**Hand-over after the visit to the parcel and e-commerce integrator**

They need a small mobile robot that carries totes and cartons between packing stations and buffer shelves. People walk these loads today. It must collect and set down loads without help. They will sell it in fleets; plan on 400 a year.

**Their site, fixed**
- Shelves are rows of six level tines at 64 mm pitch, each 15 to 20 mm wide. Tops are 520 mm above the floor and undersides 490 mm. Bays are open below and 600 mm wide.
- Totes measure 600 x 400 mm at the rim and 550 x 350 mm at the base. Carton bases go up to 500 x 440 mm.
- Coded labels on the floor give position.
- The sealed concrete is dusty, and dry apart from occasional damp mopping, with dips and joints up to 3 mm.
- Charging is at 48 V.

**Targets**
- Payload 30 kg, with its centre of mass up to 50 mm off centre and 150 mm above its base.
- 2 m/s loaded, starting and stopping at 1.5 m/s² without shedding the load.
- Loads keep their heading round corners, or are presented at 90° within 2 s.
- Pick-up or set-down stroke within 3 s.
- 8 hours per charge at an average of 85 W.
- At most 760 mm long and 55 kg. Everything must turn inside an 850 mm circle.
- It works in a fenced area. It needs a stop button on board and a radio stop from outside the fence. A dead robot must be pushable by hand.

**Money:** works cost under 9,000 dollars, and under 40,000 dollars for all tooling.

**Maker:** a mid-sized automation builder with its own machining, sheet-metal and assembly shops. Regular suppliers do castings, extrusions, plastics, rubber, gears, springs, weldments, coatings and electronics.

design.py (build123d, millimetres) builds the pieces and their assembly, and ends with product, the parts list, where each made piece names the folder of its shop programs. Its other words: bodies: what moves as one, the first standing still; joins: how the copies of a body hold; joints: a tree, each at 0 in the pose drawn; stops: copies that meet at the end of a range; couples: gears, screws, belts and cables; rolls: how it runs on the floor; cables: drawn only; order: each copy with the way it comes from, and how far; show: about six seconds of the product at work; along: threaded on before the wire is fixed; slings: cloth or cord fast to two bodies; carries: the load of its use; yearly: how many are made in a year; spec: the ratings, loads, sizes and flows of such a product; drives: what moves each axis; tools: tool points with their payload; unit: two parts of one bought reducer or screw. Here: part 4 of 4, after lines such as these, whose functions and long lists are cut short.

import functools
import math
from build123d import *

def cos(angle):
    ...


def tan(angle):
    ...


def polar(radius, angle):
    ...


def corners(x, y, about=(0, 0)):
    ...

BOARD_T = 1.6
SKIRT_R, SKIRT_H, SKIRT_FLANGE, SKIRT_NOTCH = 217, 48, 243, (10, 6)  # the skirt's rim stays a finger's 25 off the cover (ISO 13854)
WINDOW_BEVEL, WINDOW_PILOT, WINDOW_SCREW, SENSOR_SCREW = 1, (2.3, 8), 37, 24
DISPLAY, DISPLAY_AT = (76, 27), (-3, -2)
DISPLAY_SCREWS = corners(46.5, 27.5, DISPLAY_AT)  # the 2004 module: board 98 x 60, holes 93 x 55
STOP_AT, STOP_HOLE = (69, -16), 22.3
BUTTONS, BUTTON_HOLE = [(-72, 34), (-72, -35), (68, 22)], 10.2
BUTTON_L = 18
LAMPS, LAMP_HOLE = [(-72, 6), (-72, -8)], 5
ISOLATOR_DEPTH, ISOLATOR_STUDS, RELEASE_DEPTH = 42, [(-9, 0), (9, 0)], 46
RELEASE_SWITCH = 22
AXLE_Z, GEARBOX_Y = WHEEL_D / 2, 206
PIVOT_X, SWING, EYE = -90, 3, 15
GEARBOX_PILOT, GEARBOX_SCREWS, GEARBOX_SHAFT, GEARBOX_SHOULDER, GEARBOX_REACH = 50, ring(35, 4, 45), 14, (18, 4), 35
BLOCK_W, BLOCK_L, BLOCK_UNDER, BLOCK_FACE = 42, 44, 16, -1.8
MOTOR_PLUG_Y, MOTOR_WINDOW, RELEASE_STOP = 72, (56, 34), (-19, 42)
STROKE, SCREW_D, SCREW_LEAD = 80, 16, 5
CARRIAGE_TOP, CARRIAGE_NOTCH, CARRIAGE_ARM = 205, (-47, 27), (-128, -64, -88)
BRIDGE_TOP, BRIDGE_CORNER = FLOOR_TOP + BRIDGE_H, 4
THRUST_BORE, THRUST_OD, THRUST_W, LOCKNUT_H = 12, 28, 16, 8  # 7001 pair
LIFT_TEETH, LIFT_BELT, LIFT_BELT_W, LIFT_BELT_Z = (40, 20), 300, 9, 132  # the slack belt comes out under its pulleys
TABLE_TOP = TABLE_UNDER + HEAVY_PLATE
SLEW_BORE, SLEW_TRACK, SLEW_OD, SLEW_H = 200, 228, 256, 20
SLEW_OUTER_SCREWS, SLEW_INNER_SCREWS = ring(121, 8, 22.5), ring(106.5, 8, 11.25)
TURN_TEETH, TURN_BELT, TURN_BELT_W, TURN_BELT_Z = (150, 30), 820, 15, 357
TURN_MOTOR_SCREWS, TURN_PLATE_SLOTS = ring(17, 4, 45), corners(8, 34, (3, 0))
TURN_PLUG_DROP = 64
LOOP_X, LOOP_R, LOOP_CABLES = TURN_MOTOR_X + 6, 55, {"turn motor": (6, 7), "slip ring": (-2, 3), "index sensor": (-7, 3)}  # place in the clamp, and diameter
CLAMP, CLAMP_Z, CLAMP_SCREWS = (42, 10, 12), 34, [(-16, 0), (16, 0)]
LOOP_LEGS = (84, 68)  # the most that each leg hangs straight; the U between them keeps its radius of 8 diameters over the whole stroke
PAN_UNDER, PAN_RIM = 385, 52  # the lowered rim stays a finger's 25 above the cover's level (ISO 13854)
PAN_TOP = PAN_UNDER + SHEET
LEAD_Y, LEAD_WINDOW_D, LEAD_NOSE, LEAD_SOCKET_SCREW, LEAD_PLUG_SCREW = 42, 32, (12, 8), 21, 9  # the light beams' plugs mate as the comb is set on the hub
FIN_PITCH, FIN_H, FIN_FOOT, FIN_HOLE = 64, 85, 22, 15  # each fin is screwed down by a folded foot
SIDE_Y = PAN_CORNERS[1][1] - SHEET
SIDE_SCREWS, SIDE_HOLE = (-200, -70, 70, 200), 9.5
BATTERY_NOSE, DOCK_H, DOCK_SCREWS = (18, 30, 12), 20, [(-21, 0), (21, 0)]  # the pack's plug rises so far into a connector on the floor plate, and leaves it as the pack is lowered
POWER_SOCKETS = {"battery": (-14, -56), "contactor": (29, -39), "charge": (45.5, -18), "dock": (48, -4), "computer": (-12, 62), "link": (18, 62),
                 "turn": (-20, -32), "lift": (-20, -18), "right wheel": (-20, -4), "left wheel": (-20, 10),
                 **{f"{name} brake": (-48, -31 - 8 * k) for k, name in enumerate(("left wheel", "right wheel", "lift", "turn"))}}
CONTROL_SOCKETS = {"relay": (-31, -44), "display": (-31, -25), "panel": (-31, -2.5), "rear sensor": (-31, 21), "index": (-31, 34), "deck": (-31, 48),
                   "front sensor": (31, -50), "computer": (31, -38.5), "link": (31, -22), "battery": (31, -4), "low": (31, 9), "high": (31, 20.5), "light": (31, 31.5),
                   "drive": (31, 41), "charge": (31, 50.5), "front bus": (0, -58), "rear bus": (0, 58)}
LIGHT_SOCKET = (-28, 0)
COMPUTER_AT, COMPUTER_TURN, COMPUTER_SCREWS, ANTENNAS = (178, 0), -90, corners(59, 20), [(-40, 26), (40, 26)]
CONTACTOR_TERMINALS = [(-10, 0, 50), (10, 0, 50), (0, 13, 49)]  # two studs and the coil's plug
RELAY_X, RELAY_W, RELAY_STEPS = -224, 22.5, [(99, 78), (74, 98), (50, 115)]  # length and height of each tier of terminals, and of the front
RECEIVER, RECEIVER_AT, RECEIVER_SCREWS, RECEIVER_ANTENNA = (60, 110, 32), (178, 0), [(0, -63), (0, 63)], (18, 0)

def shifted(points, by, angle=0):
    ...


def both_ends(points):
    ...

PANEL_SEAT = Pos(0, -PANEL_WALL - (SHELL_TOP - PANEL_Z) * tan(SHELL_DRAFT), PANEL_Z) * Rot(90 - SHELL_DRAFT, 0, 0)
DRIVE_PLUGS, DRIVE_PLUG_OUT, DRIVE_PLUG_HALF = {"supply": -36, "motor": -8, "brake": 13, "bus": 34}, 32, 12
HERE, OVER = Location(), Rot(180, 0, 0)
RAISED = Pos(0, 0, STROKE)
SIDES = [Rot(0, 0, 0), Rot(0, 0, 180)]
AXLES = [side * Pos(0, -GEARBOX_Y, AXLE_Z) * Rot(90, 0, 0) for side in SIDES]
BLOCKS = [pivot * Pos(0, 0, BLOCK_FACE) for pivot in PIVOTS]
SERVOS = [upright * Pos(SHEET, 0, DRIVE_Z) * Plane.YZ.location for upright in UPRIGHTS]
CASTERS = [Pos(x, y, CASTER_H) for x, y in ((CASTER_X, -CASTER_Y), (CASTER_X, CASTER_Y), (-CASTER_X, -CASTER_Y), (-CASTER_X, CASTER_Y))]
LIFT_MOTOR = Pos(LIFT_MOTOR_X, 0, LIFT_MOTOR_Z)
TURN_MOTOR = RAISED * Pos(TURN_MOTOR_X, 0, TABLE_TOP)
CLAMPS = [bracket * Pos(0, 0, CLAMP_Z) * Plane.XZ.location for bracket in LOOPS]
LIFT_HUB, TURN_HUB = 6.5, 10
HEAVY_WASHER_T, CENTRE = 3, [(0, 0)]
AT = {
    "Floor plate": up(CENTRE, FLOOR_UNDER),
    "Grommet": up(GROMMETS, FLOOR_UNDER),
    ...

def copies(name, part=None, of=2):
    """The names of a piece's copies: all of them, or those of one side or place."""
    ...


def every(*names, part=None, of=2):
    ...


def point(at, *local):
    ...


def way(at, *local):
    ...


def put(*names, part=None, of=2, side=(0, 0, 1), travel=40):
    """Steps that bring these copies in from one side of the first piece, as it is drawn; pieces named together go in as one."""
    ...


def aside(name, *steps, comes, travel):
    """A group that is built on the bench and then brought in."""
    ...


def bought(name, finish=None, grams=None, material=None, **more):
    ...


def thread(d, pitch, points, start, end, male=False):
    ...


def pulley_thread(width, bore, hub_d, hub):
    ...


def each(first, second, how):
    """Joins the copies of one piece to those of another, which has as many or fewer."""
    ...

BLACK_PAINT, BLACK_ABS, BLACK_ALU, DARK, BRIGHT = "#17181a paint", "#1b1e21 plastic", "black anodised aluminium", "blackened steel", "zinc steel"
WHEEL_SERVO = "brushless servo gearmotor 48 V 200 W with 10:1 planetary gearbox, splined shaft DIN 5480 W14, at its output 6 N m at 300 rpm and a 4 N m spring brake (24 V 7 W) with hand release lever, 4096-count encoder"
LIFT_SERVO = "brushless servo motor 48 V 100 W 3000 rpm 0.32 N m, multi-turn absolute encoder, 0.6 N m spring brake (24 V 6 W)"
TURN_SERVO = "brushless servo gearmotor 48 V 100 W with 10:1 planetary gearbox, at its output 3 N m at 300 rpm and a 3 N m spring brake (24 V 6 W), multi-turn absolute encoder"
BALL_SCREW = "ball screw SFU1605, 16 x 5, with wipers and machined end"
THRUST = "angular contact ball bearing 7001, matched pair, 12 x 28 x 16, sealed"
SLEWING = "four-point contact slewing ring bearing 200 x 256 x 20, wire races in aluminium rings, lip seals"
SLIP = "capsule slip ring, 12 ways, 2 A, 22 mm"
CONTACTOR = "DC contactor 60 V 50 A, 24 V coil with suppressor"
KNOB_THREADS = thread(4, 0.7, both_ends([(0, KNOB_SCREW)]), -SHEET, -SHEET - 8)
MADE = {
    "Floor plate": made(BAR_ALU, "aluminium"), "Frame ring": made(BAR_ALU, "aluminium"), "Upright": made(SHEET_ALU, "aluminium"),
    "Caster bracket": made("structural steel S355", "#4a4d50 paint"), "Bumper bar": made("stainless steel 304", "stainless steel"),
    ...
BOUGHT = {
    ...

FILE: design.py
    "Wheel gearmotor": bought(WHEEL_SERVO, "#2b2d30 paint", 2260, "aluminium", threads=thread(5, 0.8, GEARBOX_SCREWS, 0, -10)),
    "Wheel gearmotor shaft": bought(WHEEL_SERVO, "steel", material="steel"),
    "Lift motor": bought(LIFT_SERVO, "#2b2d30 paint", 660, "aluminium"), "Lift motor shaft": bought(LIFT_SERVO, "steel", material="steel"),

    "Turn gearmotor": bought(TURN_SERVO, "#2b2d30 paint", 1040, "aluminium", threads=thread(4, 0.7, TURN_MOTOR_SCREWS, 0, -9)),
    "Turn gearmotor shaft": bought(TURN_SERVO, "steel", material="steel"),
    "Screw bearing outer ring": bought(THRUST, "steel", 30, "steel"), "Screw bearing inner ring": bought(THRUST, "steel", 14, "steel"),
    "Ball screw": bought(BALL_SCREW, "steel", 230, "steel", threads=thread(THRUST_BORE, 1, CENTRE, -25.5, -15, True)), "Ball nut": bought(BALL_SCREW, "steel", 190, "steel"),
    "Ball screw locknut": bought("bearing locknut RN12, M12 x 1, self-locking", DARK, material="steel", threads=thread(THRUST_BORE, 1, CENTRE, 0, LOCKNUT_H)),
    "Linear bushing": bought("flanged linear bushing 16 x 28 x 70, two oil-free bronze bushes in a steel housing", "steel", 190, "steel"),
    "Screw pulley": bought("timing pulley HTD 5M, 40 teeth, 10 bore, keyed", "aluminium", material="aluminium", threads=pulley_thread(LIFT_BELT_W, 10, 26, LIFT_HUB)),
    "Lift pulley": bought("timing pulley HTD 5M, 20 teeth, 8 bore, keyed", "aluminium", material="aluminium", threads=pulley_thread(LIFT_BELT_W, 8, 20, LIFT_HUB)),
    "Turn pulley": bought("timing pulley HTD 5M, 30 teeth, 10 bore, keyed", "aluminium", material="aluminium", threads=pulley_thread(TURN_BELT_W, 10, 26, TURN_HUB)),
    "Deck pulley": bought("timing pulley ring HTD 5M, 150 teeth, 20 wide, 200 bore", "aluminium", material="aluminium"),
    "Lift belt": bought(f"toothed belt HTD {LIFT_BELT}-5M-{LIFT_BELT_W}", "black rubber", material="rubber"),
    "Turn belt": bought(f"toothed belt HTD {TURN_BELT}-5M-{TURN_BELT_W}", "black rubber", material="rubber"),
    "Slewing outer ring": bought(SLEWING, "steel", 600, "aluminium"),
    "Slewing inner ring": bought(SLEWING, "steel", 550, "aluminium", threads=thread(6, 1, SLEW_INNER_SCREWS, SLEW_H, 2)),
    "Slip ring": bought(SLIP, "black plastic", 30, "plastic"), "Slip ring stub": bought(SLIP, "black plastic", 5, "plastic"),
    "Proximity sensor": bought("flat inductive proximity sensor, 24 V, 8 mm range on steel and aluminium alike", "#e0b21c plastic", 15, "plastic"),
    "Beam emitter": bought("four-beam light array, emitter, 24 V", "#09090a plastic", 50, "plastic"),
    "Beam receiver": bought("four-beam light array, receiver, 24 V", "#09090a plastic", 50, "plastic"),
    "Battery": bought("lithium-ion battery 48 V 15 Ah with BMS protection, thermistor and keyed blind-mate plug", "#23486e paint", 4400, "plastic"),
    "Battery connector": bought("floating blind-mate battery socket, two 60 V 60 A and four signal contacts", "black plastic", 45, "plastic"),
    "Servo drive": bought("servo drive 48 V, 10 A, 25 A peak, 24 V logic supply, CAN, quick stop, safe torque off, brake output with its own 24 V inlet", "#30455c paint", 190, "aluminium"),
    "Computer": bought("fanless computer with Wi-Fi radio, 24 V 12 W", "#55595e paint", 320, "aluminium", threads=thread(6.35, 0.7, ANTENNAS, 40, 32, True)),
    "Antenna": bought("stub antenna 2.4 and 5 GHz, SMA", "black plastic", 8, "plastic", threads=thread(6.35, 0.7, CENTRE, 0, 8.5)),
    "Drive contactor": bought(CONTACTOR, "#3a3a3c plastic", 110, "plastic"), "Charge contactor": bought(CONTACTOR, "#3a3a3c plastic", 110, "plastic"),
    "Safety relay": bought("two-channel safety relay 24 V 4 W for a DIN rail, 22.5 x 99 x 115, one instant and three 2 s off-delay contacts", "#e8c412 plastic", 220, "plastic"),
    "Relay rail": bought("DIN rail EN 60715 35 x 7.5, 39 long", BRIGHT, material="steel"), "Rail stop": bought("snap-on end stop for a 35 rail, 6 wide", "#8d9296 plastic", material="PA6"),
    "Stop receiver": bought("wireless emergency stop receiver 915 MHz, 24 V 2 W, two safety contacts that open when the link is lost", "#e8c412 plastic", 180, "plastic",
                            threads=thread(6.35, 0.7, [RECEIVER_ANTENNA], RECEIVER[2] + 8, RECEIVER[2], True)),
    "Receiver antenna": bought("stub antenna 915 MHz, SMA", "black plastic", 8, "plastic", threads=thread(6.35, 0.7, CENTRE, 0, 8.5)),
    "Battery isolator": bought("lockable battery isolator switch 60 V 100 A", "#b3261e plastic", 120, "plastic", threads=KNOB_THREADS),
    "Brake release": bought("pull knob with twist lock for two Bowden cables, with two positive-opening switch contacts, 24 V 2 A", "#e8c412 plastic", 140, "plastic", threads=KNOB_THREADS),
    "Inertial sensor": bought("six-axis inertial sensor, 5 V, serial", "#b3261e paint", 15, "aluminium"),
    "Camera": bought("global-shutter USB camera with wide lens, 5 V", "black plastic", 45, "aluminium"),
    "Obstacle sensor": bought("60 GHz radar obstacle sensor, 24 V", "black plastic", 30, "aluminium", threads=thread(3, 0.5, both_ends([(SENSOR_SCREW, 0)]), 0, -8)),
    "Display": bought("LCD module 20 x 4 characters, blue backlight, 5 V, I2C", "#2f86f0 plastic", 75, "plastic", threads=thread(3, 0.5, shifted(DISPLAY_SCREWS, (-DISPLAY_AT[0], -DISPLAY_AT[1])), 0, -7)),
    "Emergency stop button": bought("emergency stop mushroom head, 22 mm", "#d8323c plastic", 20, "plastic", threads=thread(22, 1.5, CENTRE, 0, -14, True)),
    "Stop contact block": bought("contact block, two positive-opening contacts, 24 V 2 A", "#e8c412 plastic", 30, "plastic", threads=thread(22, 1.5, CENTRE, 0, -14)),
    "Push button": bought("momentary push button, 10 mm, 24 V 1 A", "stainless steel", 5, "stainless steel", threads=thread(10, 0.75, CENTRE, 0, -11, True)),
    "Button nut": bought("ISO4035 M10x0.75"), "Status lamp": bought("LED 5", "#d9b36a plastic"),
}

BEND_RATIO = 3.6  # a cable's bend radius in diameters
BOWDEN_RATIO = 7
POWER, PLUS, MINUS, MOTOR, BUS, SIGNAL = "black rubber", "#b3261e plastic", "#151515 plastic", "#e8731a plastic", "#5b3d8f plastic", "#7d8286 plastic"


def plug(at, local=(0, 0, 0), out=(0, 0, 1)):
    """A cable's end, and the way in which the cable leaves it."""
    return Vector(point(at, *local)), Vector(way(at, *out)).normalized()


def tie(place, out):
    return plug(HERE, place, out)


def power(name, x=0):
    return plug(AT["Power board"][0] * Pos(*POWER_SOCKETS[name]), (x, 0, BOARD_T))


def control(name, y=0):
    return plug(AT["Control board"][0] * Pos(*CONTROL_SOCKETS[name]), (0, y, BOARD_T))


def servo(k, name, side):
    return plug(SERVOS[k], (side * DRIVE_PLUG_HALF, DRIVE_PLUGS[name], DRIVE_PLUG_OUT), (side, 0, 0))


def on(name, local, out=(0, 0, 1), k=0):
    return plug(AT[name][k], local, out)


def wheel_plug(k):
    return plug(AXLES[k], (0, 38, MOTOR_PLUG_Y - GEARBOX_Y), (0, 1, 0))


def release_stop(k):
    return plug(AXLES[k], (*RELEASE_STOP, MOTOR_PLUG_Y - GEARBOX_Y), (0, 1, 0))


def stud(name, k, out):
    """A ring lug on a contactor's stud."""
    x, y, z = CONTACTOR_TERMINALS[k]
    return plug(AT[name][0], (x + 4.5 * out[0], y + 4.5 * out[1], z - 3), (*out, 0))


def below_clamp(k, name):
    """The foot of one leg of the U, which hangs plumb from its clamp."""
    return tie(Vector(point(CLAMPS[k], LOOP_CABLES[name][0], 0, CLAMP[2] / 2)) - (0, 0, LOOP_LEGS[k]), (0, 0, 1))


def behind_panel(at, depth):
    return plug(PANEL_SEAT, (*at, -depth), (0, 0, -1))


def run(start, *corners_and_end, body="chassis", first=None):
    """A stretch that is tied to one body: straight from corner to corner, and square into both its ends. Its first bend may go with another body."""
    *line, end = corners_and_end
    line = [Vector(corner) for corner in line]
    for k, (place, out) in ((0, start), (-1, end)) if line else ():
        line[k] = place + out * out.dot(line[k] - place)
    return first or body, body, [start[0], *line, end[0]]


def cable(d, finish, *runs, ratio=BEND_RATIO):
    """Between two runs it hangs free."""
    through, radius = [], ratio * d
    for first, body, line in runs:
        ways = [(b - a).normalized() for a, b in zip(line, line[1:])]
        marks = [(line[0], ways[0])]
        for corner, before, after in zip(line[1:], ways, ways[1:]):
            half = before.get_angle(after) / 2
            middle = corner + (after - before).normalized() * radius * (1 / cos(half) - 1)
            marks += [(corner - before * radius * tan(half), before), (middle, (before + after).normalized()), (corner + after * radius * tan(half), after)]
        marks.append((line[-1], ways[-1]))
        through += [[first if k < 4 else body, [round(v, 2) for v in place], [round(v, 4) for v in heading]] for k, (place, heading) in enumerate(marks)]
    return {"d": d, "finish": finish, "through": through}


def looped(name, finish, on_carriage, on_chassis):
    """Down through the carriage's clamp, round a U that rolls as the deck lifts, and up through the frame's clamp."""
    return cable(LOOP_CABLES[name][1], finish, run(*on_carriage, below_clamp(0, name), body="carriage"), run(below_clamp(1, name), *on_chassis))


def beam_leads(side, name):
    """From the slip ring to a socket in the hub; from the pan's plug through the hub's groove and the skirt's notch, and up behind the side cover."""
    frame, low, z = RAISED * side, PAN_UNDER - 3.5, PAN_UNDER - 2.5
    dip = [point(frame, 0, -SKIRT_R - 12, z), point(frame, 0, -SKIRT_R - 21, z - 9), point(frame, 0, -SIDE_Y, z - 9)]
    return [cable(3, SIGNAL, run(plug(frame, (0, -6, low), (0, -1, 0)), plug(frame, (0, 12.5 - LEAD_Y, low), (0, 1, 0)), body="deck")),
            cable(3, SIGNAL, run(plug(frame, (0, -6 - LEAD_Y, z), (0, -1, 0)), *dip, on(name, (0, -16, SIDE_HOLE), (0, -1, 0)), body="deck"))]


PLUG = {
    **{f"battery {name}": on("Battery connector", (0, y, DOCK_H)) for name, y in (("plus", 10), ("minus", 1), ("data", -9))},
    **{f"isolator {name}": on("Battery isolator", (x, 5, -ISOLATOR_DEPTH - 6), (0, 1, 0)) for name, (x, _) in zip(("out", "in"), ISOLATOR_STUDS)},
    **{f"{hand} release": on("Brake release", (x, 0, -RELEASE_DEPTH), (0, 0, -1)) for hand, x in (("left", -5), ("right", 5))},
    **{f"{name} coil": on(f"{name.capitalize()} contactor", CONTACTOR_TERMINALS[2]) for name in ("drive", "charge")},
    **{f"{name} contact": on("Contact screw", (0, 0, -25), (0, 0, -1), k) for name, k in (("minus", 0), ("plus", 3))},
    **{f"relay {name}": on("Safety relay", (0, side * RELAY_STEPS[tier][0] / 2, RELAY_STEPS[tier][1] - 8), (0, side, 0))
       for name, side, tier in (("button", -1, 1), ("output", -1, 0), ("release", 1, 1), ("receiver", 1, 0))},
    "release switch": on("Brake release", (0, -RELEASE_SWITCH, -RELEASE_DEPTH), (0, 0, -1)), "receiver": on("Stop receiver", (-18, -RECEIVER[1] / 2 - 7, 14), (0, -1, 0)),
    **{f"computer {name}": on("Computer", (*at, 38)) for name, at in zip(("bus", "supply", "USB", "serial"), corners(40, 8, (0, -14)))},
    **{f"{name} sensor": on("Proximity sensor", (0, -18, 4), (0, -1, 0), k) for k, name in enumerate(("low", "high", "index"))},
    **{f"{name} sensor": on("Obstacle sensor", (0, 15.5, -7), (0, 1, 0), k) for k, name in enumerate(("front", "rear"))},
    "turn motor": on("Turn gearmotor", (0, -26.5, -TURN_PLUG_DROP), (0, -1, 0)), "lift motor": on("Lift motor", (-30, 0, -18), (-1, 0, 0)),
    "slip ring": on("Slip ring stub", (0, 0, 0), (0, 0, -1)), "display": on("Display", (-30, -22, -16), (0, 0, -1)), "inertial sensor": on("Inertial sensor", (0, 0, 18)),
    "ring light": on("Ring light", (LIGHT_SOCKET[0] - 5, 0, BOARD_T + 2.5), (-1, 0, 0)), "camera": on("Camera", (-23, 0, 7), (-1, 0, 0)),
}

# The harness
# Each lead ends in a keyed plug or a ring lug, and is tied to the holes of tray, uprights and frame ring where it passes them; plugs, lugs and ties are left out
CABLES = [
    # Battery, isolator and drive contactor: single cores of 6 mm2
    cable(5.5, PLUS, run(PLUG["battery plus"], (84, 90, 162), (56, 136, 214), (35, 157, 214), PLUG["isolator in"])),
    cable(5.5, PLUS, run(PLUG["isolator out"], (17, 157, 234), (17, 180, 215), (-56, 180, 170), power("battery", 3.6))),
    cable(5.5, MINUS, run(PLUG["battery minus"], (84, 81, 174), (84, 160, 174), (50, 176, 179), (-56, 188, 179), power("battery", -3.6))),
    cable(5.5, PLUS, run(power("contactor", 3.6), (-39, 137, 179), (-65, 127, 179), (-74, 118, 169), stud("Drive contactor", 0, polar(1, 210)))),
    cable(5.5, PLUS, run(power("contactor", -3.6), (-39, 145, 179), (-94, 145, 179), (-158, 81, 179), (-188, 81, 169), stud("Drive contactor", 1, polar(1, 240)))),
    # Charge contacts and their contactor
    cable(4, MINUS, run(PLUG["minus contact"], (-144, 26, 83), (-96, 74, 117), (-96, 74, 165), (-47, 74, 174), (-18, 127, 174), power("charge", -2.5))),
    cable(4, PLUS, run(PLUG["plus contact"], (-144, -26, 82), (-104, -74, 110), (-104, -74, 169), (-164, -88, 169), stud("Charge contactor", 1, polar(1, -60)))),
    cable(4, PLUS, run(stud("Charge contactor", 0, (0, 1)), (-202, -6, 169), (-168, 59, 167), (-121, 86, 167), (-41, 76, 167), (-18, 122, 172), power("charge", 2.5))),
    cable(3, PLUS, run(stud("Charge contactor", 1, polar(1, -30)), (-164, -66, 169), (-134, -66, 166), (-102, 57, 166), (-53, 57, 166), (-4, 122, 166), power("dock"))),
    # Supplies of the four drives and the control board
    cable(7, POWER, run(power("left wheel"), (10, 190, 182), (42, 188, 182), (86, 161, 182), (119, 173, 179), servo(0, "supply", 1))),
    cable(7, POWER, run(power("right wheel"), (-4, 190, 175), (38, 191, 193), (134, 105, 168), (134, -61, 168), (183, -110, 179), servo(3, "supply", 1))),
    cable(6, POWER, run(power("lift"), (-18, 190, 184), (-51, 191, 184), (-112, 124, 158), (-112, -77, 158), (-75, -159, 158), (-119, -174, 179), servo(2, "supply", 1))),
    cable(6, POWER, run(power("turn"), (-32, 190, 179), (-61, 197, 179), (-129, 163, 179), servo(1, "supply", -1))),
    cable(6, POWER, run(power("link"), (62, 152, 169), (66, -50, 169), (66, -68, 177), (66, -106, 169), (22, -126, 169), control("link"))),
    # The brakes' 24 V, to each drive's brake inlet
    cable(3, POWER, run(power("left wheel brake"), (-31, 218, 152), (88, 212, 152), (104, 196, 215), (116, 177, 228), servo(0, "brake", 1))),
    cable(3, POWER, run(power("right wheel brake"), (-39, 218, 160), (-20, 213, 154), (174, 152, 180), (156, 67, 242), (156, -79, 240), (171, -121, 228), servo(3, "brake", 1))),
    cable(3, POWER, run(power("lift brake"), (-47, 218, 160), (-77, 159, 195), (-153, 76, 242), (-198, 0, 240), (-176, -117, 228), servo(2, "brake", -1))),
    cable(3, POWER, run(power("turn brake"), (-55, 218, 154), (-98, 200, 160), (-118, 175, 228), servo(1, "brake", -1))),
    # Motors; a wheel's cable hangs free from its first bend to the edge of an upright
    cable(9, MOTOR, run(wheel_plug(0), (0, -72, 174), (109, -184, 207), servo(3, "motor", -1), first="right rocker")),
    cable(9, MOTOR, run(wheel_plug(1), (0, 72, 174), (109, 184, 207), servo(0, "motor", 1), first="left rocker")),
    cable(7, MOTOR, run(PLUG["lift motor"], (-73, -42, 173), (-78, -57, 169), (-78, -157, 169), (-118, -174, 207), servo(2, "motor", 1))),
    looped("turn motor", MOTOR, [PLUG["turn motor"], (-154, -55, 350)],
           [(-154, 55, 293), (-202, 63, 293), (-202, 90, 261), (-169, 124, 207), servo(1, "motor", 1)]),
    # The brakes' hand release
    cable(5, SIGNAL, run(release_stop(0), (-19, -72, 178), (90, -72, 167), (90, 14, 167), (65, 100, 167), (73, 130, 259), PLUG["right release"], first="right rocker"), ratio=BOWDEN_RATIO),
    cable(5, SIGNAL, run(release_stop(1), (19, 72, 150), (63, 124, 207), (63, 124, 259), PLUG["left release"], first="left rocker"), ratio=BOWDEN_RATIO),
    # 24 V, CAN, quick stop and torque-off lines, from drive to drive
    cable(6, BUS, run(control("front bus"), (58, -157, 183), (121, -171, 249), servo(3, "bus", -1))),
    cable(6, BUS, run(servo(3, "bus", 1), (171, -121, 249), (157, -79, 249), (157, 79, 249), (171, 121, 249), servo(0, "bus", -1))),
    cable(6, BUS, run(control("rear bus"), (-58, -157, 155), (-81, -157, 183), (-119, -173, 249), servo(2, "bus", 1))),
    cable(6, BUS, run(servo(2, "bus", -1), (-176, -117, 249), (-198, 0, 249), (-158, 83, 249), (-172, 121, 249), servo(1, "bus", 1))),
    # Stop circuit, coils and battery monitor
    cable(4, SIGNAL, run(behind_panel(STOP_AT, 40), (69, -163, 226), (69, -163, 288), (-88, -166, 288), (-166, -90, 288), (-224, -66, 260), (-224, -66, 220), PLUG["relay button"])),
    cable(4, SIGNAL, run(PLUG["release switch"], (68, 138, 281), (0, 146, 281), (-88, 166, 281), (-166, 90, 281), (-224, 60, 268), (-224, 60, 220), PLUG["relay release"])),
    cable(4, SIGNAL, run(PLUG["receiver"], (160, 80, 283), (80, 150, 290), (0, 154, 290), (-88, 167, 288), (-166, 91, 288), (-222, 74, 274), (-224, 74, 200), PLUG["relay receiver"])),
    cable(5, SIGNAL, run(PLUG["relay output"], (-224, -80, 200), (-206, -96, 140), (-160, -100, 140), (-60, -208, 140), (10, -212, 150), (44, -188, 164), control("relay"))),
    cable(3, SIGNAL, run(PLUG["drive coil"], (-192, 43, 191), (-162, -75, 191), (-129, -108, 153), (-89, -148, 153), (-41, -126, 159), control("drive"))),
    cable(3, SIGNAL, run(PLUG["charge coil"], (-192, -43, 191), (-181, -54, 191), (-144, -97, 153), (-86, -126, 153), (-73, -126, 158), (-51, -126, 158), control("charge"))),
    cable(3, SIGNAL, run(PLUG["battery data"], (84, 71, 160), (84, -46, 160), (4, -126, 160), control("battery"))),
    # Sensors and ring light
    looped("slip ring", SIGNAL, [PLUG["slip ring"], (0, 0, 395), (-45, -33, 395), (-124, -33, 395), (-146, -55, 395)],
           [(-146, 55, 281), (-126, 44, 281), (-105, 44, 178), (-104, 37, 166), (-104, -127, 166), (-48, -188, 166), control("deck")]),
    looped("index sensor", SIGNAL, [PLUG["index sensor"], (55, -44, 417.5), (12, -56, 417.5), (12, -56, 395), (-45, -37, 395), (-123, -37, 395), (-141, -55, 395)],
           [(-141, 55, 280), (-123, 47, 281), (-101, 47, 170), (-101, -55, 170), (-89, -67, 160), (-70, -157, 160), (-34, -188, 160), control("index")]),
    cable(3, SIGNAL, run(PLUG["rear sensor"], (-251, 0, 178), (-242, -62, 178), (-190, -82, 180), (-150, -84, 174), (-84, -157, 154), (-21, -188, 159), control("rear sensor"))),
    cable(3, SIGNAL, run(PLUG["front sensor"], (251, 0, 179), (157, -43, 179), (138, -62, 160), (50, -126, 160), control("front sensor"))),
    cable(3, SIGNAL, run(PLUG["low sensor"], (44, 30, 179), (81, 67, 182), (81, 67, 159), (64, -53, 159), (-9, -126, 159), control("low"))),
    cable(3, SIGNAL, run(PLUG["high sensor"], (-21, 84, 293), (-21, 125, 293), (-87, 154, 293), (-87, 154, 175), (-66, 133, 160), (-107, 92, 160), (-107, -51, 160), (-21, -92, 160),
              (-21, -126, 160), control("high"))),
    cable(3, SIGNAL, run(PLUG["ring light"], (-49, 0, 92), (-102, -70, 113), (-102, -70, 157), (-62, -122, 157), (-32, -126, 159), control("light"))),
    # Control panel
    cable(2.5, SIGNAL, run(behind_panel(BUTTONS[0], BUTTON_L), (-72, -188, 277), (-72, -188, 255), (9, -191, 164), (13, -188, 149), control("panel", -10))),
    cable(2.5, SIGNAL, run(behind_panel(BUTTONS[1], BUTTON_L), (-72, -192, 208), (-3, -188, 153), control("panel", 5))),
    cable(2.5, SIGNAL, run(behind_panel(BUTTONS[2], BUTTON_L), (68, -189, 265), (-4, -184, 157), (-8, -188, 150), control("panel", 10))),
    cable(2.5, SIGNAL, run(behind_panel(LAMPS[0], 5), (-72, -184, 249), (8, -188, 166), control("panel", -5))),
    cable(2.5, SIGNAL, run(behind_panel(LAMPS[1], 5), (-72, -200, 236), (-60, -188, 235), (3, -188, 166), control("panel"))),
    cable(3, SIGNAL, run(PLUG["display"], (-33, -188, 219), (25, -188, 151), control("display"))),
    # Computer
    cable(4, POWER, run(power("computer"), (62, 182, 167), (131, 51, 167), (131, 51, 197), (172, 40, 197), PLUG["computer supply"])),
    cable(4, BUS, run(PLUG["computer bus"], (172, -40, 197), (141, -71, 197), (141, -71, 167), (39, -126, 167), control("computer"))),
    cable(4, SIGNAL, run(PLUG["camera"], (-46, 0, 109), (-100, 79, 108), (-103, 70, 159), (-84, 68, 159), (43, 108, 159), (156, 85, 159), (156, 85, 210), (156, 40, 210),
              PLUG["computer USB"])),
    cable(3, SIGNAL, run(PLUG["inertial sensor"], (84, -80, 166), (124, -40, 166), (124, -40, 194), (156, -40, 194), PLUG["computer serial"])),
    # Light beams, on the deck
    *(lead for side, name in zip(SIDES, ("Beam emitter", "Beam receiver")) for lead in beam_leads(side, name)),
]


def drive_unit(k):
    """One side's rocker with gearmotor, wheel, caster and pivot block, built on the bench and hung under the floor plate."""
    inward, outside, here, caster = (0, 0, -1), way(AXLES[k], 0, 0, 1), dict(part=k), dict(part=2 + k, of=4)
    return [
        *aside(f"rocker {k + 1}",
               put(ARMS[k]), put("Hub seal", **here),
               put("Outer bearing outer ring", "Outer bearing inner ring", **here, side=inward), put("Outer spacer", part=2 * k, of=4, side=inward), put("Inner spacer", **here, side=inward),
               put("Inner bearing outer ring", "Inner bearing inner ring", **here, side=inward), put("Wheel hub", **here, travel=60), put("Hub circlip", **here, side=inward),
               put("Outer spacer", part=2 * k + 1, of=4, side=inward), put("Wheel gearmotor", "Wheel gearmotor shaft", **here, side=inward), put("Gearmotor screw", **here),
               # The tyre isn't pushed on: it is vulcanised onto its rim in the mould
               aside(f"wheel {k + 1}", put("Wheel rim", **here), put("Tyre", **here, travel=50), comes=outside, travel=50),
               put("Hub ring", **here), put("Wheel screw, thread lock", **here), put("Hub cap", **here),
               put("Pivot shaft", **here, side=inward), put("Arm pin", **here),
               aside(f"pivot {k + 1}", put("Pivot block", **here), put("Pivot bush", **here), put("Pivot dowel", **here), comes=[-v for v in outside], travel=60),
               put("Pivot shim", **here, side=inward), put("Pivot circlip", **here, side=inward),
               aside(f"rear caster {k + 1}", put("Caster arm", **here), put("Caster stem", "Caster fork", "Caster wheel", **caster, side=(0, 0, -1)), put("Caster nut", **caster),
                     put("Droop stop", **here, side=(0, 0, -1)), comes=(0, 0, 1), travel=40),
               put("Caster arm screw, thread lock", **here),
               comes=(0, 0, -1), travel=80),
        *put("Pivot block screw", **here),
    ]


def loop_clamp(k):
    return [step for name in ("Loop bracket", "Loop bracket screw, thread lock", "Cable clamp", "Clamp screw") for step in put(name, part=k, travel=20)]


def end_units(k):
    """One end's bracket with its bumper bar, at the front with its casters too, and its obstacle sensor."""
    here, bracket = dict(part=k), ("Caster bracket", "Bumper bracket")[k]
    casters = [] if k else [put("Caster stem", "Caster fork", "Caster wheel", **here, side=(0, 0, -1)), put("Caster nut", **here)]
    return [
        *aside(f"end bracket {k + 1}", put(bracket), put(f"{bracket} nut", travel=10),
               aside(f"bumper {k + 1}", put("Bumper bar", **here), put("Bumper outer nut", **here, side=(0, 0, -1)), comes=way(SIDES[k], 1, 0, 0), travel=30), put("Bumper inner nut", **here),
               *casters, comes=(0, 0, -1), travel=40),
        *put(f"{bracket} screw"),
        *aside(f"end sensor {k + 1}", put("Sensor bracket", **here), put("Obstacle sensor", **here, side=(0, 0, -1)), put("Obstacle sensor screw", **here),
               put("End window", **here), put("End window screw", **here), comes=(0, 0, 1), travel=40),
        *put("Sensor bracket screw", **here),
    ]


ARMS, BELOW = ("Wheel arm", "Left wheel arm"), dict(side=(0, 0, -1))
ORDER = [
    *put("Floor plate"), *put("Grommet", travel=15), *end_units(0), *end_units(1),
    *put("Camera"), *put("Camera screw"), *put("Light standoff"), *put("Ring light"), *put("Window standoff"), *put("Camera window"), *put("Camera window screw"),
    *put("Bump stop", **BELOW), *put("Stop bolt"), *put("Stop bolt nut"), *drive_unit(0), *drive_unit(1),
    *aside("charge contacts", put("Contact block"), put("Contact sleeve"), put("Charge contact"), put("Contact screw"), put("Contact washer"), put("Contact nut"),
           put("Charge hanger"), put("Contact block screw"), comes=(0, 0, -1), travel=40),
    *put("Hanger screw, thread lock"),
    *aside("lift drive", put("Lift bridge"), put("Bridge dowel", **BELOW), put("Screw bearing outer ring", "Screw bearing inner ring"), put("Bearing retainer"), put("Retainer screw"),
           # The ball nut never leaves its screw: the carriage is lowered over it
           put("Ball screw", "Ball nut", travel=60), put("Ball screw locknut", **BELOW), put("Screw pulley", **BELOW), put("Screw pulley set screw, thread lock"),
           aside("lift servo", put("Lift motor plate"), put("Lift motor", "Lift motor shaft", **BELOW), put("Lift motor screw", travel=120), put("Lift pulley", **BELOW), put("Lift pulley set screw, thread lock"), comes=(0, 0, 1), travel=60),
           # The belt is endless: it is slipped over its pulleys with the motor slid in, and then tensioned
           [{"put": ["Lift belt-1"], "in_place": "wound"}], put("Lift plate screw, thread lock"), put("Proximity sensor", part=0, of=3), put("Proximity sensor screw", part=0, of=3), comes=(0, 0, 1), travel=40),
    *put("Bridge screw", travel=70),
    *put("Guide rod"), *put("Rod washer", part=0), *put("Rod screw, thread lock", part=0), *put("Lower buffer", travel=190),
    *put("Drive contactor"), *put("Charge contactor"), *put("Battery connector"), *put("Inertial sensor"), *put("Unit screw, thread lock"),
    *put("Relay rail"), *put("Rail screw, thread lock"), *put("Safety relay"), *put("Rail stop"),
    *(step for k in range(4) for step in aside(f"hem bracket {k + 1}", put("Shell bracket", part=k, of=4), put("Hem nut", part=k, of=4, travel=10), comes=(0, 0, 1), travel=40)),
    *put("Shell bracket screw"),
    *(step for k in range(4) for step in aside(f"upright {k + 1}", put("Upright", part=k, of=4), put("Upright nut", part=k, of=4, travel=10), put("Servo mounting nut", part=k, of=4, travel=10),
                                               put("Servo drive", part=k, of=4), put("Servo drive screw, thread lock", part=k, of=4), comes=(0, 0, 1), travel=100)),
    *put("Upright washer"), *put("Upright screw, thread lock"),
    *put("Board standoff"), *put("Power board"), *put("Control board"), *put("Computer"), *put("Board screw"), *put("Antenna"),
    *put("Tray standoff"), *put("Harness tray", travel=160), *put("Harness tray screw"),
    *aside("carriage unit", put("Lift carriage"), put("Linear bushing", travel=80), put("Bushing screw, thread lock"), put("Sensor target screw"), put("Sensor target nut"),
           put("Lift post"), put("Post washer", part=0), put("Post screw", part=0), loop_clamp(0), comes=(0, 0, 1), travel=100),
    *put("Ball nut screw"), *put("Flange nut, thread lock"), *put("Upper buffer"),
    *aside("ring", put("Frame ring"), put("Proximity sensor", part=1, of=3), put("Proximity sensor screw", part=1, of=3), loop_clamp(1), put("Stop receiver"), put("Receiver screw, thread lock"), put("Receiver antenna"),
           put("Service bracket"), put("Service bracket screw, thread lock"), put("Battery isolator", **BELOW, travel=60), put("Brake release", **BELOW, travel=60), put("Knob screw"), comes=(0, 0, 1), travel=210),
    *put("Frame ring screw"), *put("Rod washer", part=1), *put("Rod screw, thread lock", part=1),
    *aside("turntable", put("Turntable plate"), put("Carriage saddle"), put("Guard standoff"), comes=(0, 0, 1), travel=40), *put("Post washer", part=1), *put("Post screw", part=1), *put("Slip ring bush", travel=20),
    *put("Proximity sensor", part=2, of=3), *put("Proximity sensor screw", part=2, of=3),
    *put("Slewing outer ring", "Slewing inner ring"), *put("Slewing ring screw"),
    *aside("turn servo", put("Turn motor plate"), put("Turn gearmotor", "Turn gearmotor shaft", **BELOW), put("Turn motor screw"), put("Turn pulley", **BELOW), put("Turn pulley set screw, thread lock"), comes=(0, 0, 1), travel=200),
    *put("Turn plate screw, thread lock"),
    *aside("hub", put("Deck hub"), put("Deck pulley", **BELOW), put("Index pin", travel=50), put("Guide pin"), put("Slip ring", "Slip ring stub", **BELOW), put("Slip ring screw"),
           put("Lead socket", **BELOW), put("Lead socket screw"), comes=(0, 0, 1), travel=70),
    *put("Deck hub screw"),
    # This belt too is endless, and goes on from above with its motor slid in and the plate's screws eased
    {"put": ["Turn belt-1"], "in_place": "wound"},
    # The harness is tied down as the parts that it reaches go in, and the control panel is plugged in as it goes on
    # The battery goes in and comes out from below, with the robot on a stand and the isolator open; it plugs itself in, and no lead hangs on it
    *aside("battery pack", put("Battery tray"), put("Battery", travel=80), put("Battery pad"), comes=(0, 0, -1), travel=60), *put("Tray screw, thread lock"),
    *aside("near shell", put("Shell half", part=0), put("Panel nut", part=0, travel=15),
           aside("controls", put("Control panel"), put("Push button"), put("Button nut"), put("Display", **BELOW), put("Display screw"),
                 put("Emergency stop button"), put("Stop contact block", **BELOW), put("Status lamp", **BELOW), comes=way(PANEL_SEAT, 0, 0, 1), travel=70),
           put("Panel screw", part=0), comes=(0, -1, 0), travel=300),
    *aside("far shell", put("Shell half", part=1), put("Panel nut", part=1, travel=15), put("Service panel"), put("Panel screw", part=1), comes=(0, 1, 0), travel=300),
    *put("Hem screw, locking patch"), *put("Shoulder cover", travel=200), *put("Shoulder screw, locking patch"),
    *aside("boot", put("Bellows", "Bellows flange"), put("Bellows clamp", **BELOW, travel=20), comes=(0, 0, 1), travel=170), *put("Guard plate"), *put("Guard plate screw"),
    *aside("comb", put("Deck pan"), put("Fin nut", travel=10), put("Side plate nut", travel=10), put("Lead clip", travel=10), put("Lead plug", **BELOW, travel=20), put("Lead plug screw"),
           put("Deck skirt"), put("Skirt screw"), put("Skirt washer"), put("Skirt nut"), put("Long fin"), put("Short fin"), put("Fin screw, thread lock"), put("Side plate"), put("Side plate screw, thread lock"), put("Lead grommet", travel=12),
           put("Beam emitter", travel=20), put("Beam receiver", travel=20), put("Beam screw", travel=20), put("Side cover", travel=25), put("Side cover screw"), comes=(0, 0, 1), travel=100),
    *put("Pan screw, thread lock"),
]

HANDS = ("right", "left")
ROCKER_PIECES = ("Pivot shaft", "Pivot shim", "Pivot circlip", "Arm pin", "Outer bearing outer ring", "Inner bearing outer ring", "Outer spacer", "Hub seal", "Wheel gearmotor", "Gearmotor screw",
                 "Caster arm", "Caster arm screw, thread lock", "Droop stop")
CASTER_BEARERS = ("chassis", "chassis", "right rocker", "left rocker")
WHEEL_PIECES = ("Wheel hub", "Outer bearing inner ring", "Inner bearing inner ring", "Inner spacer", "Hub circlip", "Wheel gearmotor shaft", "Wheel rim", "Tyre", "Hub ring", "Wheel screw, thread lock", "Hub cap")
UP, ACROSS = [0, 0, 1], [0, 1, 0]


def hinge(name, on, moves, at, axis, **more):
    return {"name": name, "type": "hinge", "on": on, "moves": moves, "at": point(at, 0, 0, 0), "axis": axis, **more}


product = {
    "name": "Warehouse tote-carrying mobile robot",
    "yearly": 400,
    "pieces": {**{name: {"folder": name.lower().replace(" ", "_"), **piece} for name, piece in MADE.items()}, **BOUGHT},
    "bodies": {
        "chassis": every("Floor plate", "Bellows clamp"),
        **{f"{hand} rocker": copies(ARMS[k]) + every(*ROCKER_PIECES, part=k) + every("Caster stem", "Caster nut", part=2 + k, of=4) for k, hand in enumerate(HANDS)},
        **{f"{hand} wheel": every(*WHEEL_PIECES, part=k) for k, hand in enumerate(HANDS)},
        **{f"caster fork {k + 1}": copies("Caster fork", k, 4) for k in range(4)},
        **{f"caster wheel {k + 1}": copies("Caster wheel", k, 4) for k in range(4)},
        "lift screw": every("Ball screw", "Screw bearing inner ring", "Ball screw locknut", "Screw pulley", "Screw pulley set screw, thread lock"),
        "lift rotor": every("Lift motor shaft", "Lift pulley", "Lift pulley set screw, thread lock"),
        "carriage": every("Lift carriage", "Carriage saddle", "Linear bushing", "Bushing screw, thread lock", "Ball nut", "Ball nut screw", "Flange nut, thread lock", "Sensor target screw", "Sensor target nut", "Lift post", "Post washer", "Post screw", "Turntable plate",
                          "Slewing outer ring", "Slewing ring screw", "Turn motor plate", "Turn plate screw, thread lock", "Turn gearmotor", "Turn motor screw", "Turn belt", "Slip ring stub", "Slip ring bush",
                          "Guard standoff", "Guard plate", "Guard plate screw", "Bellows flange", "Bellows")
        + every("Proximity sensor", "Proximity sensor screw", part=2, of=3) + every("Loop bracket", "Loop bracket screw, thread lock", "Cable clamp", "Clamp screw", part=0),
        "turn output": every("Turn gearmotor shaft", "Turn pulley", "Turn pulley set screw, thread lock"),
        "deck": every("Deck hub", "Deck pulley", "Slewing inner ring", "Deck hub screw", "Index pin", "Slip ring", "Slip ring screw", "Deck pan", "Pan screw, thread lock", "Fin nut", "Side plate nut", "Lead clip",
                      "Lead socket", "Lead socket screw", "Lead plug", "Lead plug screw", "Guide pin", "Deck skirt", "Skirt screw", "Skirt washer", "Skirt nut", "Long fin", "Short fin",
                      "Fin screw, thread lock", "Side plate", "Side plate screw, thread lock", "Lead grommet", "Side cover", "Side cover screw", "Beam emitter", "Beam receiver", "Beam screw"),
    },
    "joins": [
        *each("Upright nut", "Upright", "press"), *each("Caster bracket nut", "Caster bracket", "press"), *each("Bumper bracket nut", "Bumper bracket", "press"), *each("Pivot dowel", "Pivot block", "press"),
        # Bearings, bushes, seals and spring pins are drawn at their nominal sizes, without the interference of their fits
        *each("Pivot bush", "Pivot block", "press"), *each("Arm pin", "Pivot shaft", "press"),
        *([f"{name}-{k + 1}", f"{arm}-1", "press"] for k, arm in enumerate(ARMS) for name in ("Arm pin", "Hub seal", "Outer bearing outer ring", "Inner bearing outer ring")),
        *each("Outer bearing inner ring", "Wheel hub", "press"), *each("Inner bearing inner ring", "Wheel hub", "press"),
        *each("Tyre", "Wheel rim", "overmould"), *each("Hub cap", "Wheel hub", "press"), *each("Bump stop", "Floor plate", "glue"), *each("Droop stop", "Caster arm", "glue"),
        *each("Bridge dowel", "Lift bridge", "press"), *each("Lower buffer", "Guide rod", "press"), *each("Upper buffer", "Guide rod", "press"),
        *each("Index pin", "Deck hub", "press"), *each("Guide pin", "Deck hub", "press"), *each("Slip ring stub", "Slip ring bush", "press"), *each("Battery pad", "Battery", "glue"),
        *each("Servo mounting nut", "Upright", "press"), *each("Hem nut", "Shell bracket", "press"), *each("Fin nut", "Deck pan", "press"), *each("Side plate nut", "Deck pan", "press"),
        *each("Panel nut", "Shell half", "glue"), *each("Lead clip", "Deck pan", "glue"), *each("Carriage saddle", "Turntable plate", "glue"),
        *each("Status lamp", "Control panel", "glue"), *each("Safety relay", "Relay rail", "snap"), *each("Rail stop", "Relay rail", "snap"),
        *each("Bellows clamp", "Bellows", "clamp"), *each("Bellows", "Shoulder cover", "clamp"), *each("Bellows", "Bellows flange", "glue"),
    ],
    "joints": [
        *(hinge(f"{hand} rocker", "chassis", f"{hand} rocker", at * Pos(0, 0, -BLOCK_L / 2), [0, -1, 0], range=[-SWING, SWING]) for hand, at in zip(HANDS, BLOCKS)),
        *(hinge(f"{hand} wheel", f"{hand} rocker", f"{hand} wheel", at, ACROSS) for hand, at in zip(HANDS, AT["Tyre"])),
        *(hinge(f"caster swivel {k + 1}", CASTER_BEARERS[k], f"caster fork {k + 1}", at * Pos(0, 0, -8), UP) for k, at in enumerate(CASTERS)),
        *(hinge(f"caster roll {k + 1}", f"caster fork {k + 1}", f"caster wheel {k + 1}", at, ACROSS) for k, at in enumerate(AT["Caster wheel"])),
        {"name": "lift", "type": "slide", "on": "chassis", "moves": "carriage", "at": [0, 0, CARRIAGE_TOP + STROKE], "axis": UP, "range": [-STROKE, 0]},
        hinge("lift screw", "chassis", "lift screw", Pos(0, 0, BRIDGE_TOP - THRUST_W / 2), UP),
        hinge("lift rotor", "chassis", "lift rotor", LIFT_MOTOR, UP),
        hinge("deck turn", "carriage", "deck", RAISED * Pos(0, 0, TABLE_TOP + SLEW_H / 2), UP),
        hinge("turn output", "carriage", "turn output", TURN_MOTOR, UP),
    ],
    "stops": [
        {"joint": "lift", "at": 0, "between": ["Linear bushing-1", "Upper buffer-1"]},
        {"joint": "lift", "at": -STROKE, "between": ["Linear bushing-1", "Lower buffer-1"]},
        *({"joint": f"{hand} rocker", "at": SWING, "between": [f"{ARMS[k]}-1", f"Bump stop-{k + 1}"]} for k, hand in enumerate(HANDS)),
        *({"joint": f"{hand} rocker", "at": -SWING, "between": [f"Droop stop-{k + 1}", f"Stop bolt-{k + 1}"]} for k, hand in enumerate(HANDS)),
    ],
    "couples": [
        {"follows": "lift screw", "drive": "lift", "ratio": -360 / SCREW_LEAD, "between": ["Ball screw-1", "Ball nut-1"], "unit": True},
        {"follows": "lift rotor", "drive": "lift screw", "between": ["Lift pulley-1", "Screw pulley-1"], "belt": "Lift belt-1"},
        {"follows": "turn output", "drive": "deck turn", "between": ["Turn pulley-1", "Deck pulley-1"], "belt": "Turn belt-1"},
    ],
    "slings": [["Bellows-1", "chassis", "carriage"]],
    "drives": [
        # A 0.64 N m motor behind 10:1; the tyre runs at 2.3 m/s. Starts and stops are ramped at 1.5 m/s2, which asks 4.5 N m with the full load.
        *({"joint": f"{hand} wheel", "by": every("Wheel gearmotor", "Wheel gearmotor shaft", part=k), "rated": 6, "peak": 18, "speed": 1800, "brake": True} for k, hand in enumerate(HANDS)),
        # A 0.32 N m motor behind a 2:1 belt and a 5 mm lead.
        {"joint": "lift", "by": every("Lift motor", "Lift motor shaft"), "rated": 700, "peak": 1400, "speed": 40, "brake": True},
        # A 0.32 N m motor behind 10:1 and a 5:1 belt; its brake holds 15 N m at the deck.
        {"joint": "deck turn", "by": every("Turn gearmotor", "Turn gearmotor shaft"), "rated": 14, "peak": 28, "speed": 120, "brake": True},
    ],
    "tools": [{"on": "Long fin-3", "at": [0, 0, PAN_TOP + FIN_H + STROKE], "payload_kg": 30}],
    "rolls": {"along": [1, 0, 0], "wheels": [[f"{hand} wheel", f"Tyre-{k + 1}"] for k, hand in enumerate(HANDS)] + [[f"caster roll {k + 1}", f"Caster wheel-{k + 1}"] for k in range(4)]},
    "carries": [{"on": copies("Long fin"), "newtons": 300}],

    # Rails:
    #   48 V, 30 A, 6 mm2: the battery, through its blind-mate connector, the isolator and the power board's main fuse. Its BMS reports to the control board on CAN.
    #   48 V drive bus: fused 15 A for each wheel (2 x 1.5 mm2) and 10 A for lift and turn (2 x 1 mm2). The control board charges it through 100 ohms,
    #     and closes the drive contactor at 95 %; the contactor's coil and the precharge relay both hang on the safety relay's delayed output.
    #   48 V charge, 15 A, 2.5 mm2, fused 20 A: the two contacts under the floor, dead until the control board has measured the dock's voltage and closes the charge contactor.
    #     The dock also feeds the converter through a diode (1.5 mm2), so a robot with a flat battery wakes on it.
    #   24 V, 1.67 A: the power board's first converter, for computer, the drives' logic and encoders, safety relay, stop receiver, contactor coils, sensors and ring light; 1.4 A in all.
    #   24 V for the brakes, 1.67 A: its second converter, fused by itself; 0.3 A for each wheel's brake and 0.25 A for lift and turn, 1.1 A in all, none of it through the control board.
    #   5 V, 1 A, and 3.3 V: the control board's regulators, for display, lamps and controller. The computer gives 5 V to camera and inertial sensor.
    # Motors: each has a servo drive (10 A, 25 A peak) on an upright; its orange cable carries phases (1.5 mm2 for the wheels, 0.5 for lift and turn), encoder and brake.
    # Drives: two black cables from the power board, with 48 V and with the brake's 24 V (2 x 0.25 mm2), and a violet one from the control board with 24 V, CAN, quick stop and both torque-off lines; no stop loses a position.
    # Stop circuit: the stop button, the wireless stop receiver and the brake release's switch lie in series in both channels of the safety relay, each by its own lead.
    #   Stop category 1: the drives ramp down at once, the wheels at 1.5 m/s2 and the deck within 0.5 s;
    #   2 s later the relay drops the drive contactor and the torque-off lines, and all four brakes close.
    # Without power: the yellow knob opens both wheel brakes through Bowden cables, and the robot can be pushed. Until it is back, its switch keeps the relay from being reset.
    # Sensors: low, high, index and both obstacle sensors have a grey lead each to a 24 V input; the light beams reach theirs through the slip ring.
    # There is no fan: the uprights cool the drives.
    # The robot works inside a guarded area: its obstacle sensors are no safety scanners, and the lowered deck's rim leaves room over the base for a finger, but not for a hand.
    "cables": CABLES,
    "order": ORDER,
    "show": [
        {"move": {"lift": -STROKE}, "seconds": 2},
        {"move": {"roll": 500}, "seconds": 1},
        {"move": {"lift": 0}, "seconds": 2},
        {"move": {"roll": 0}, "seconds": 1},
        {"move": {"deck turn": 90}, "seconds": 1.2},
    ],
    "spec": {"grams": 45000, "size": [688, 544, 585], "volts": 48, "watts": 85, "run_hours": 8},
}
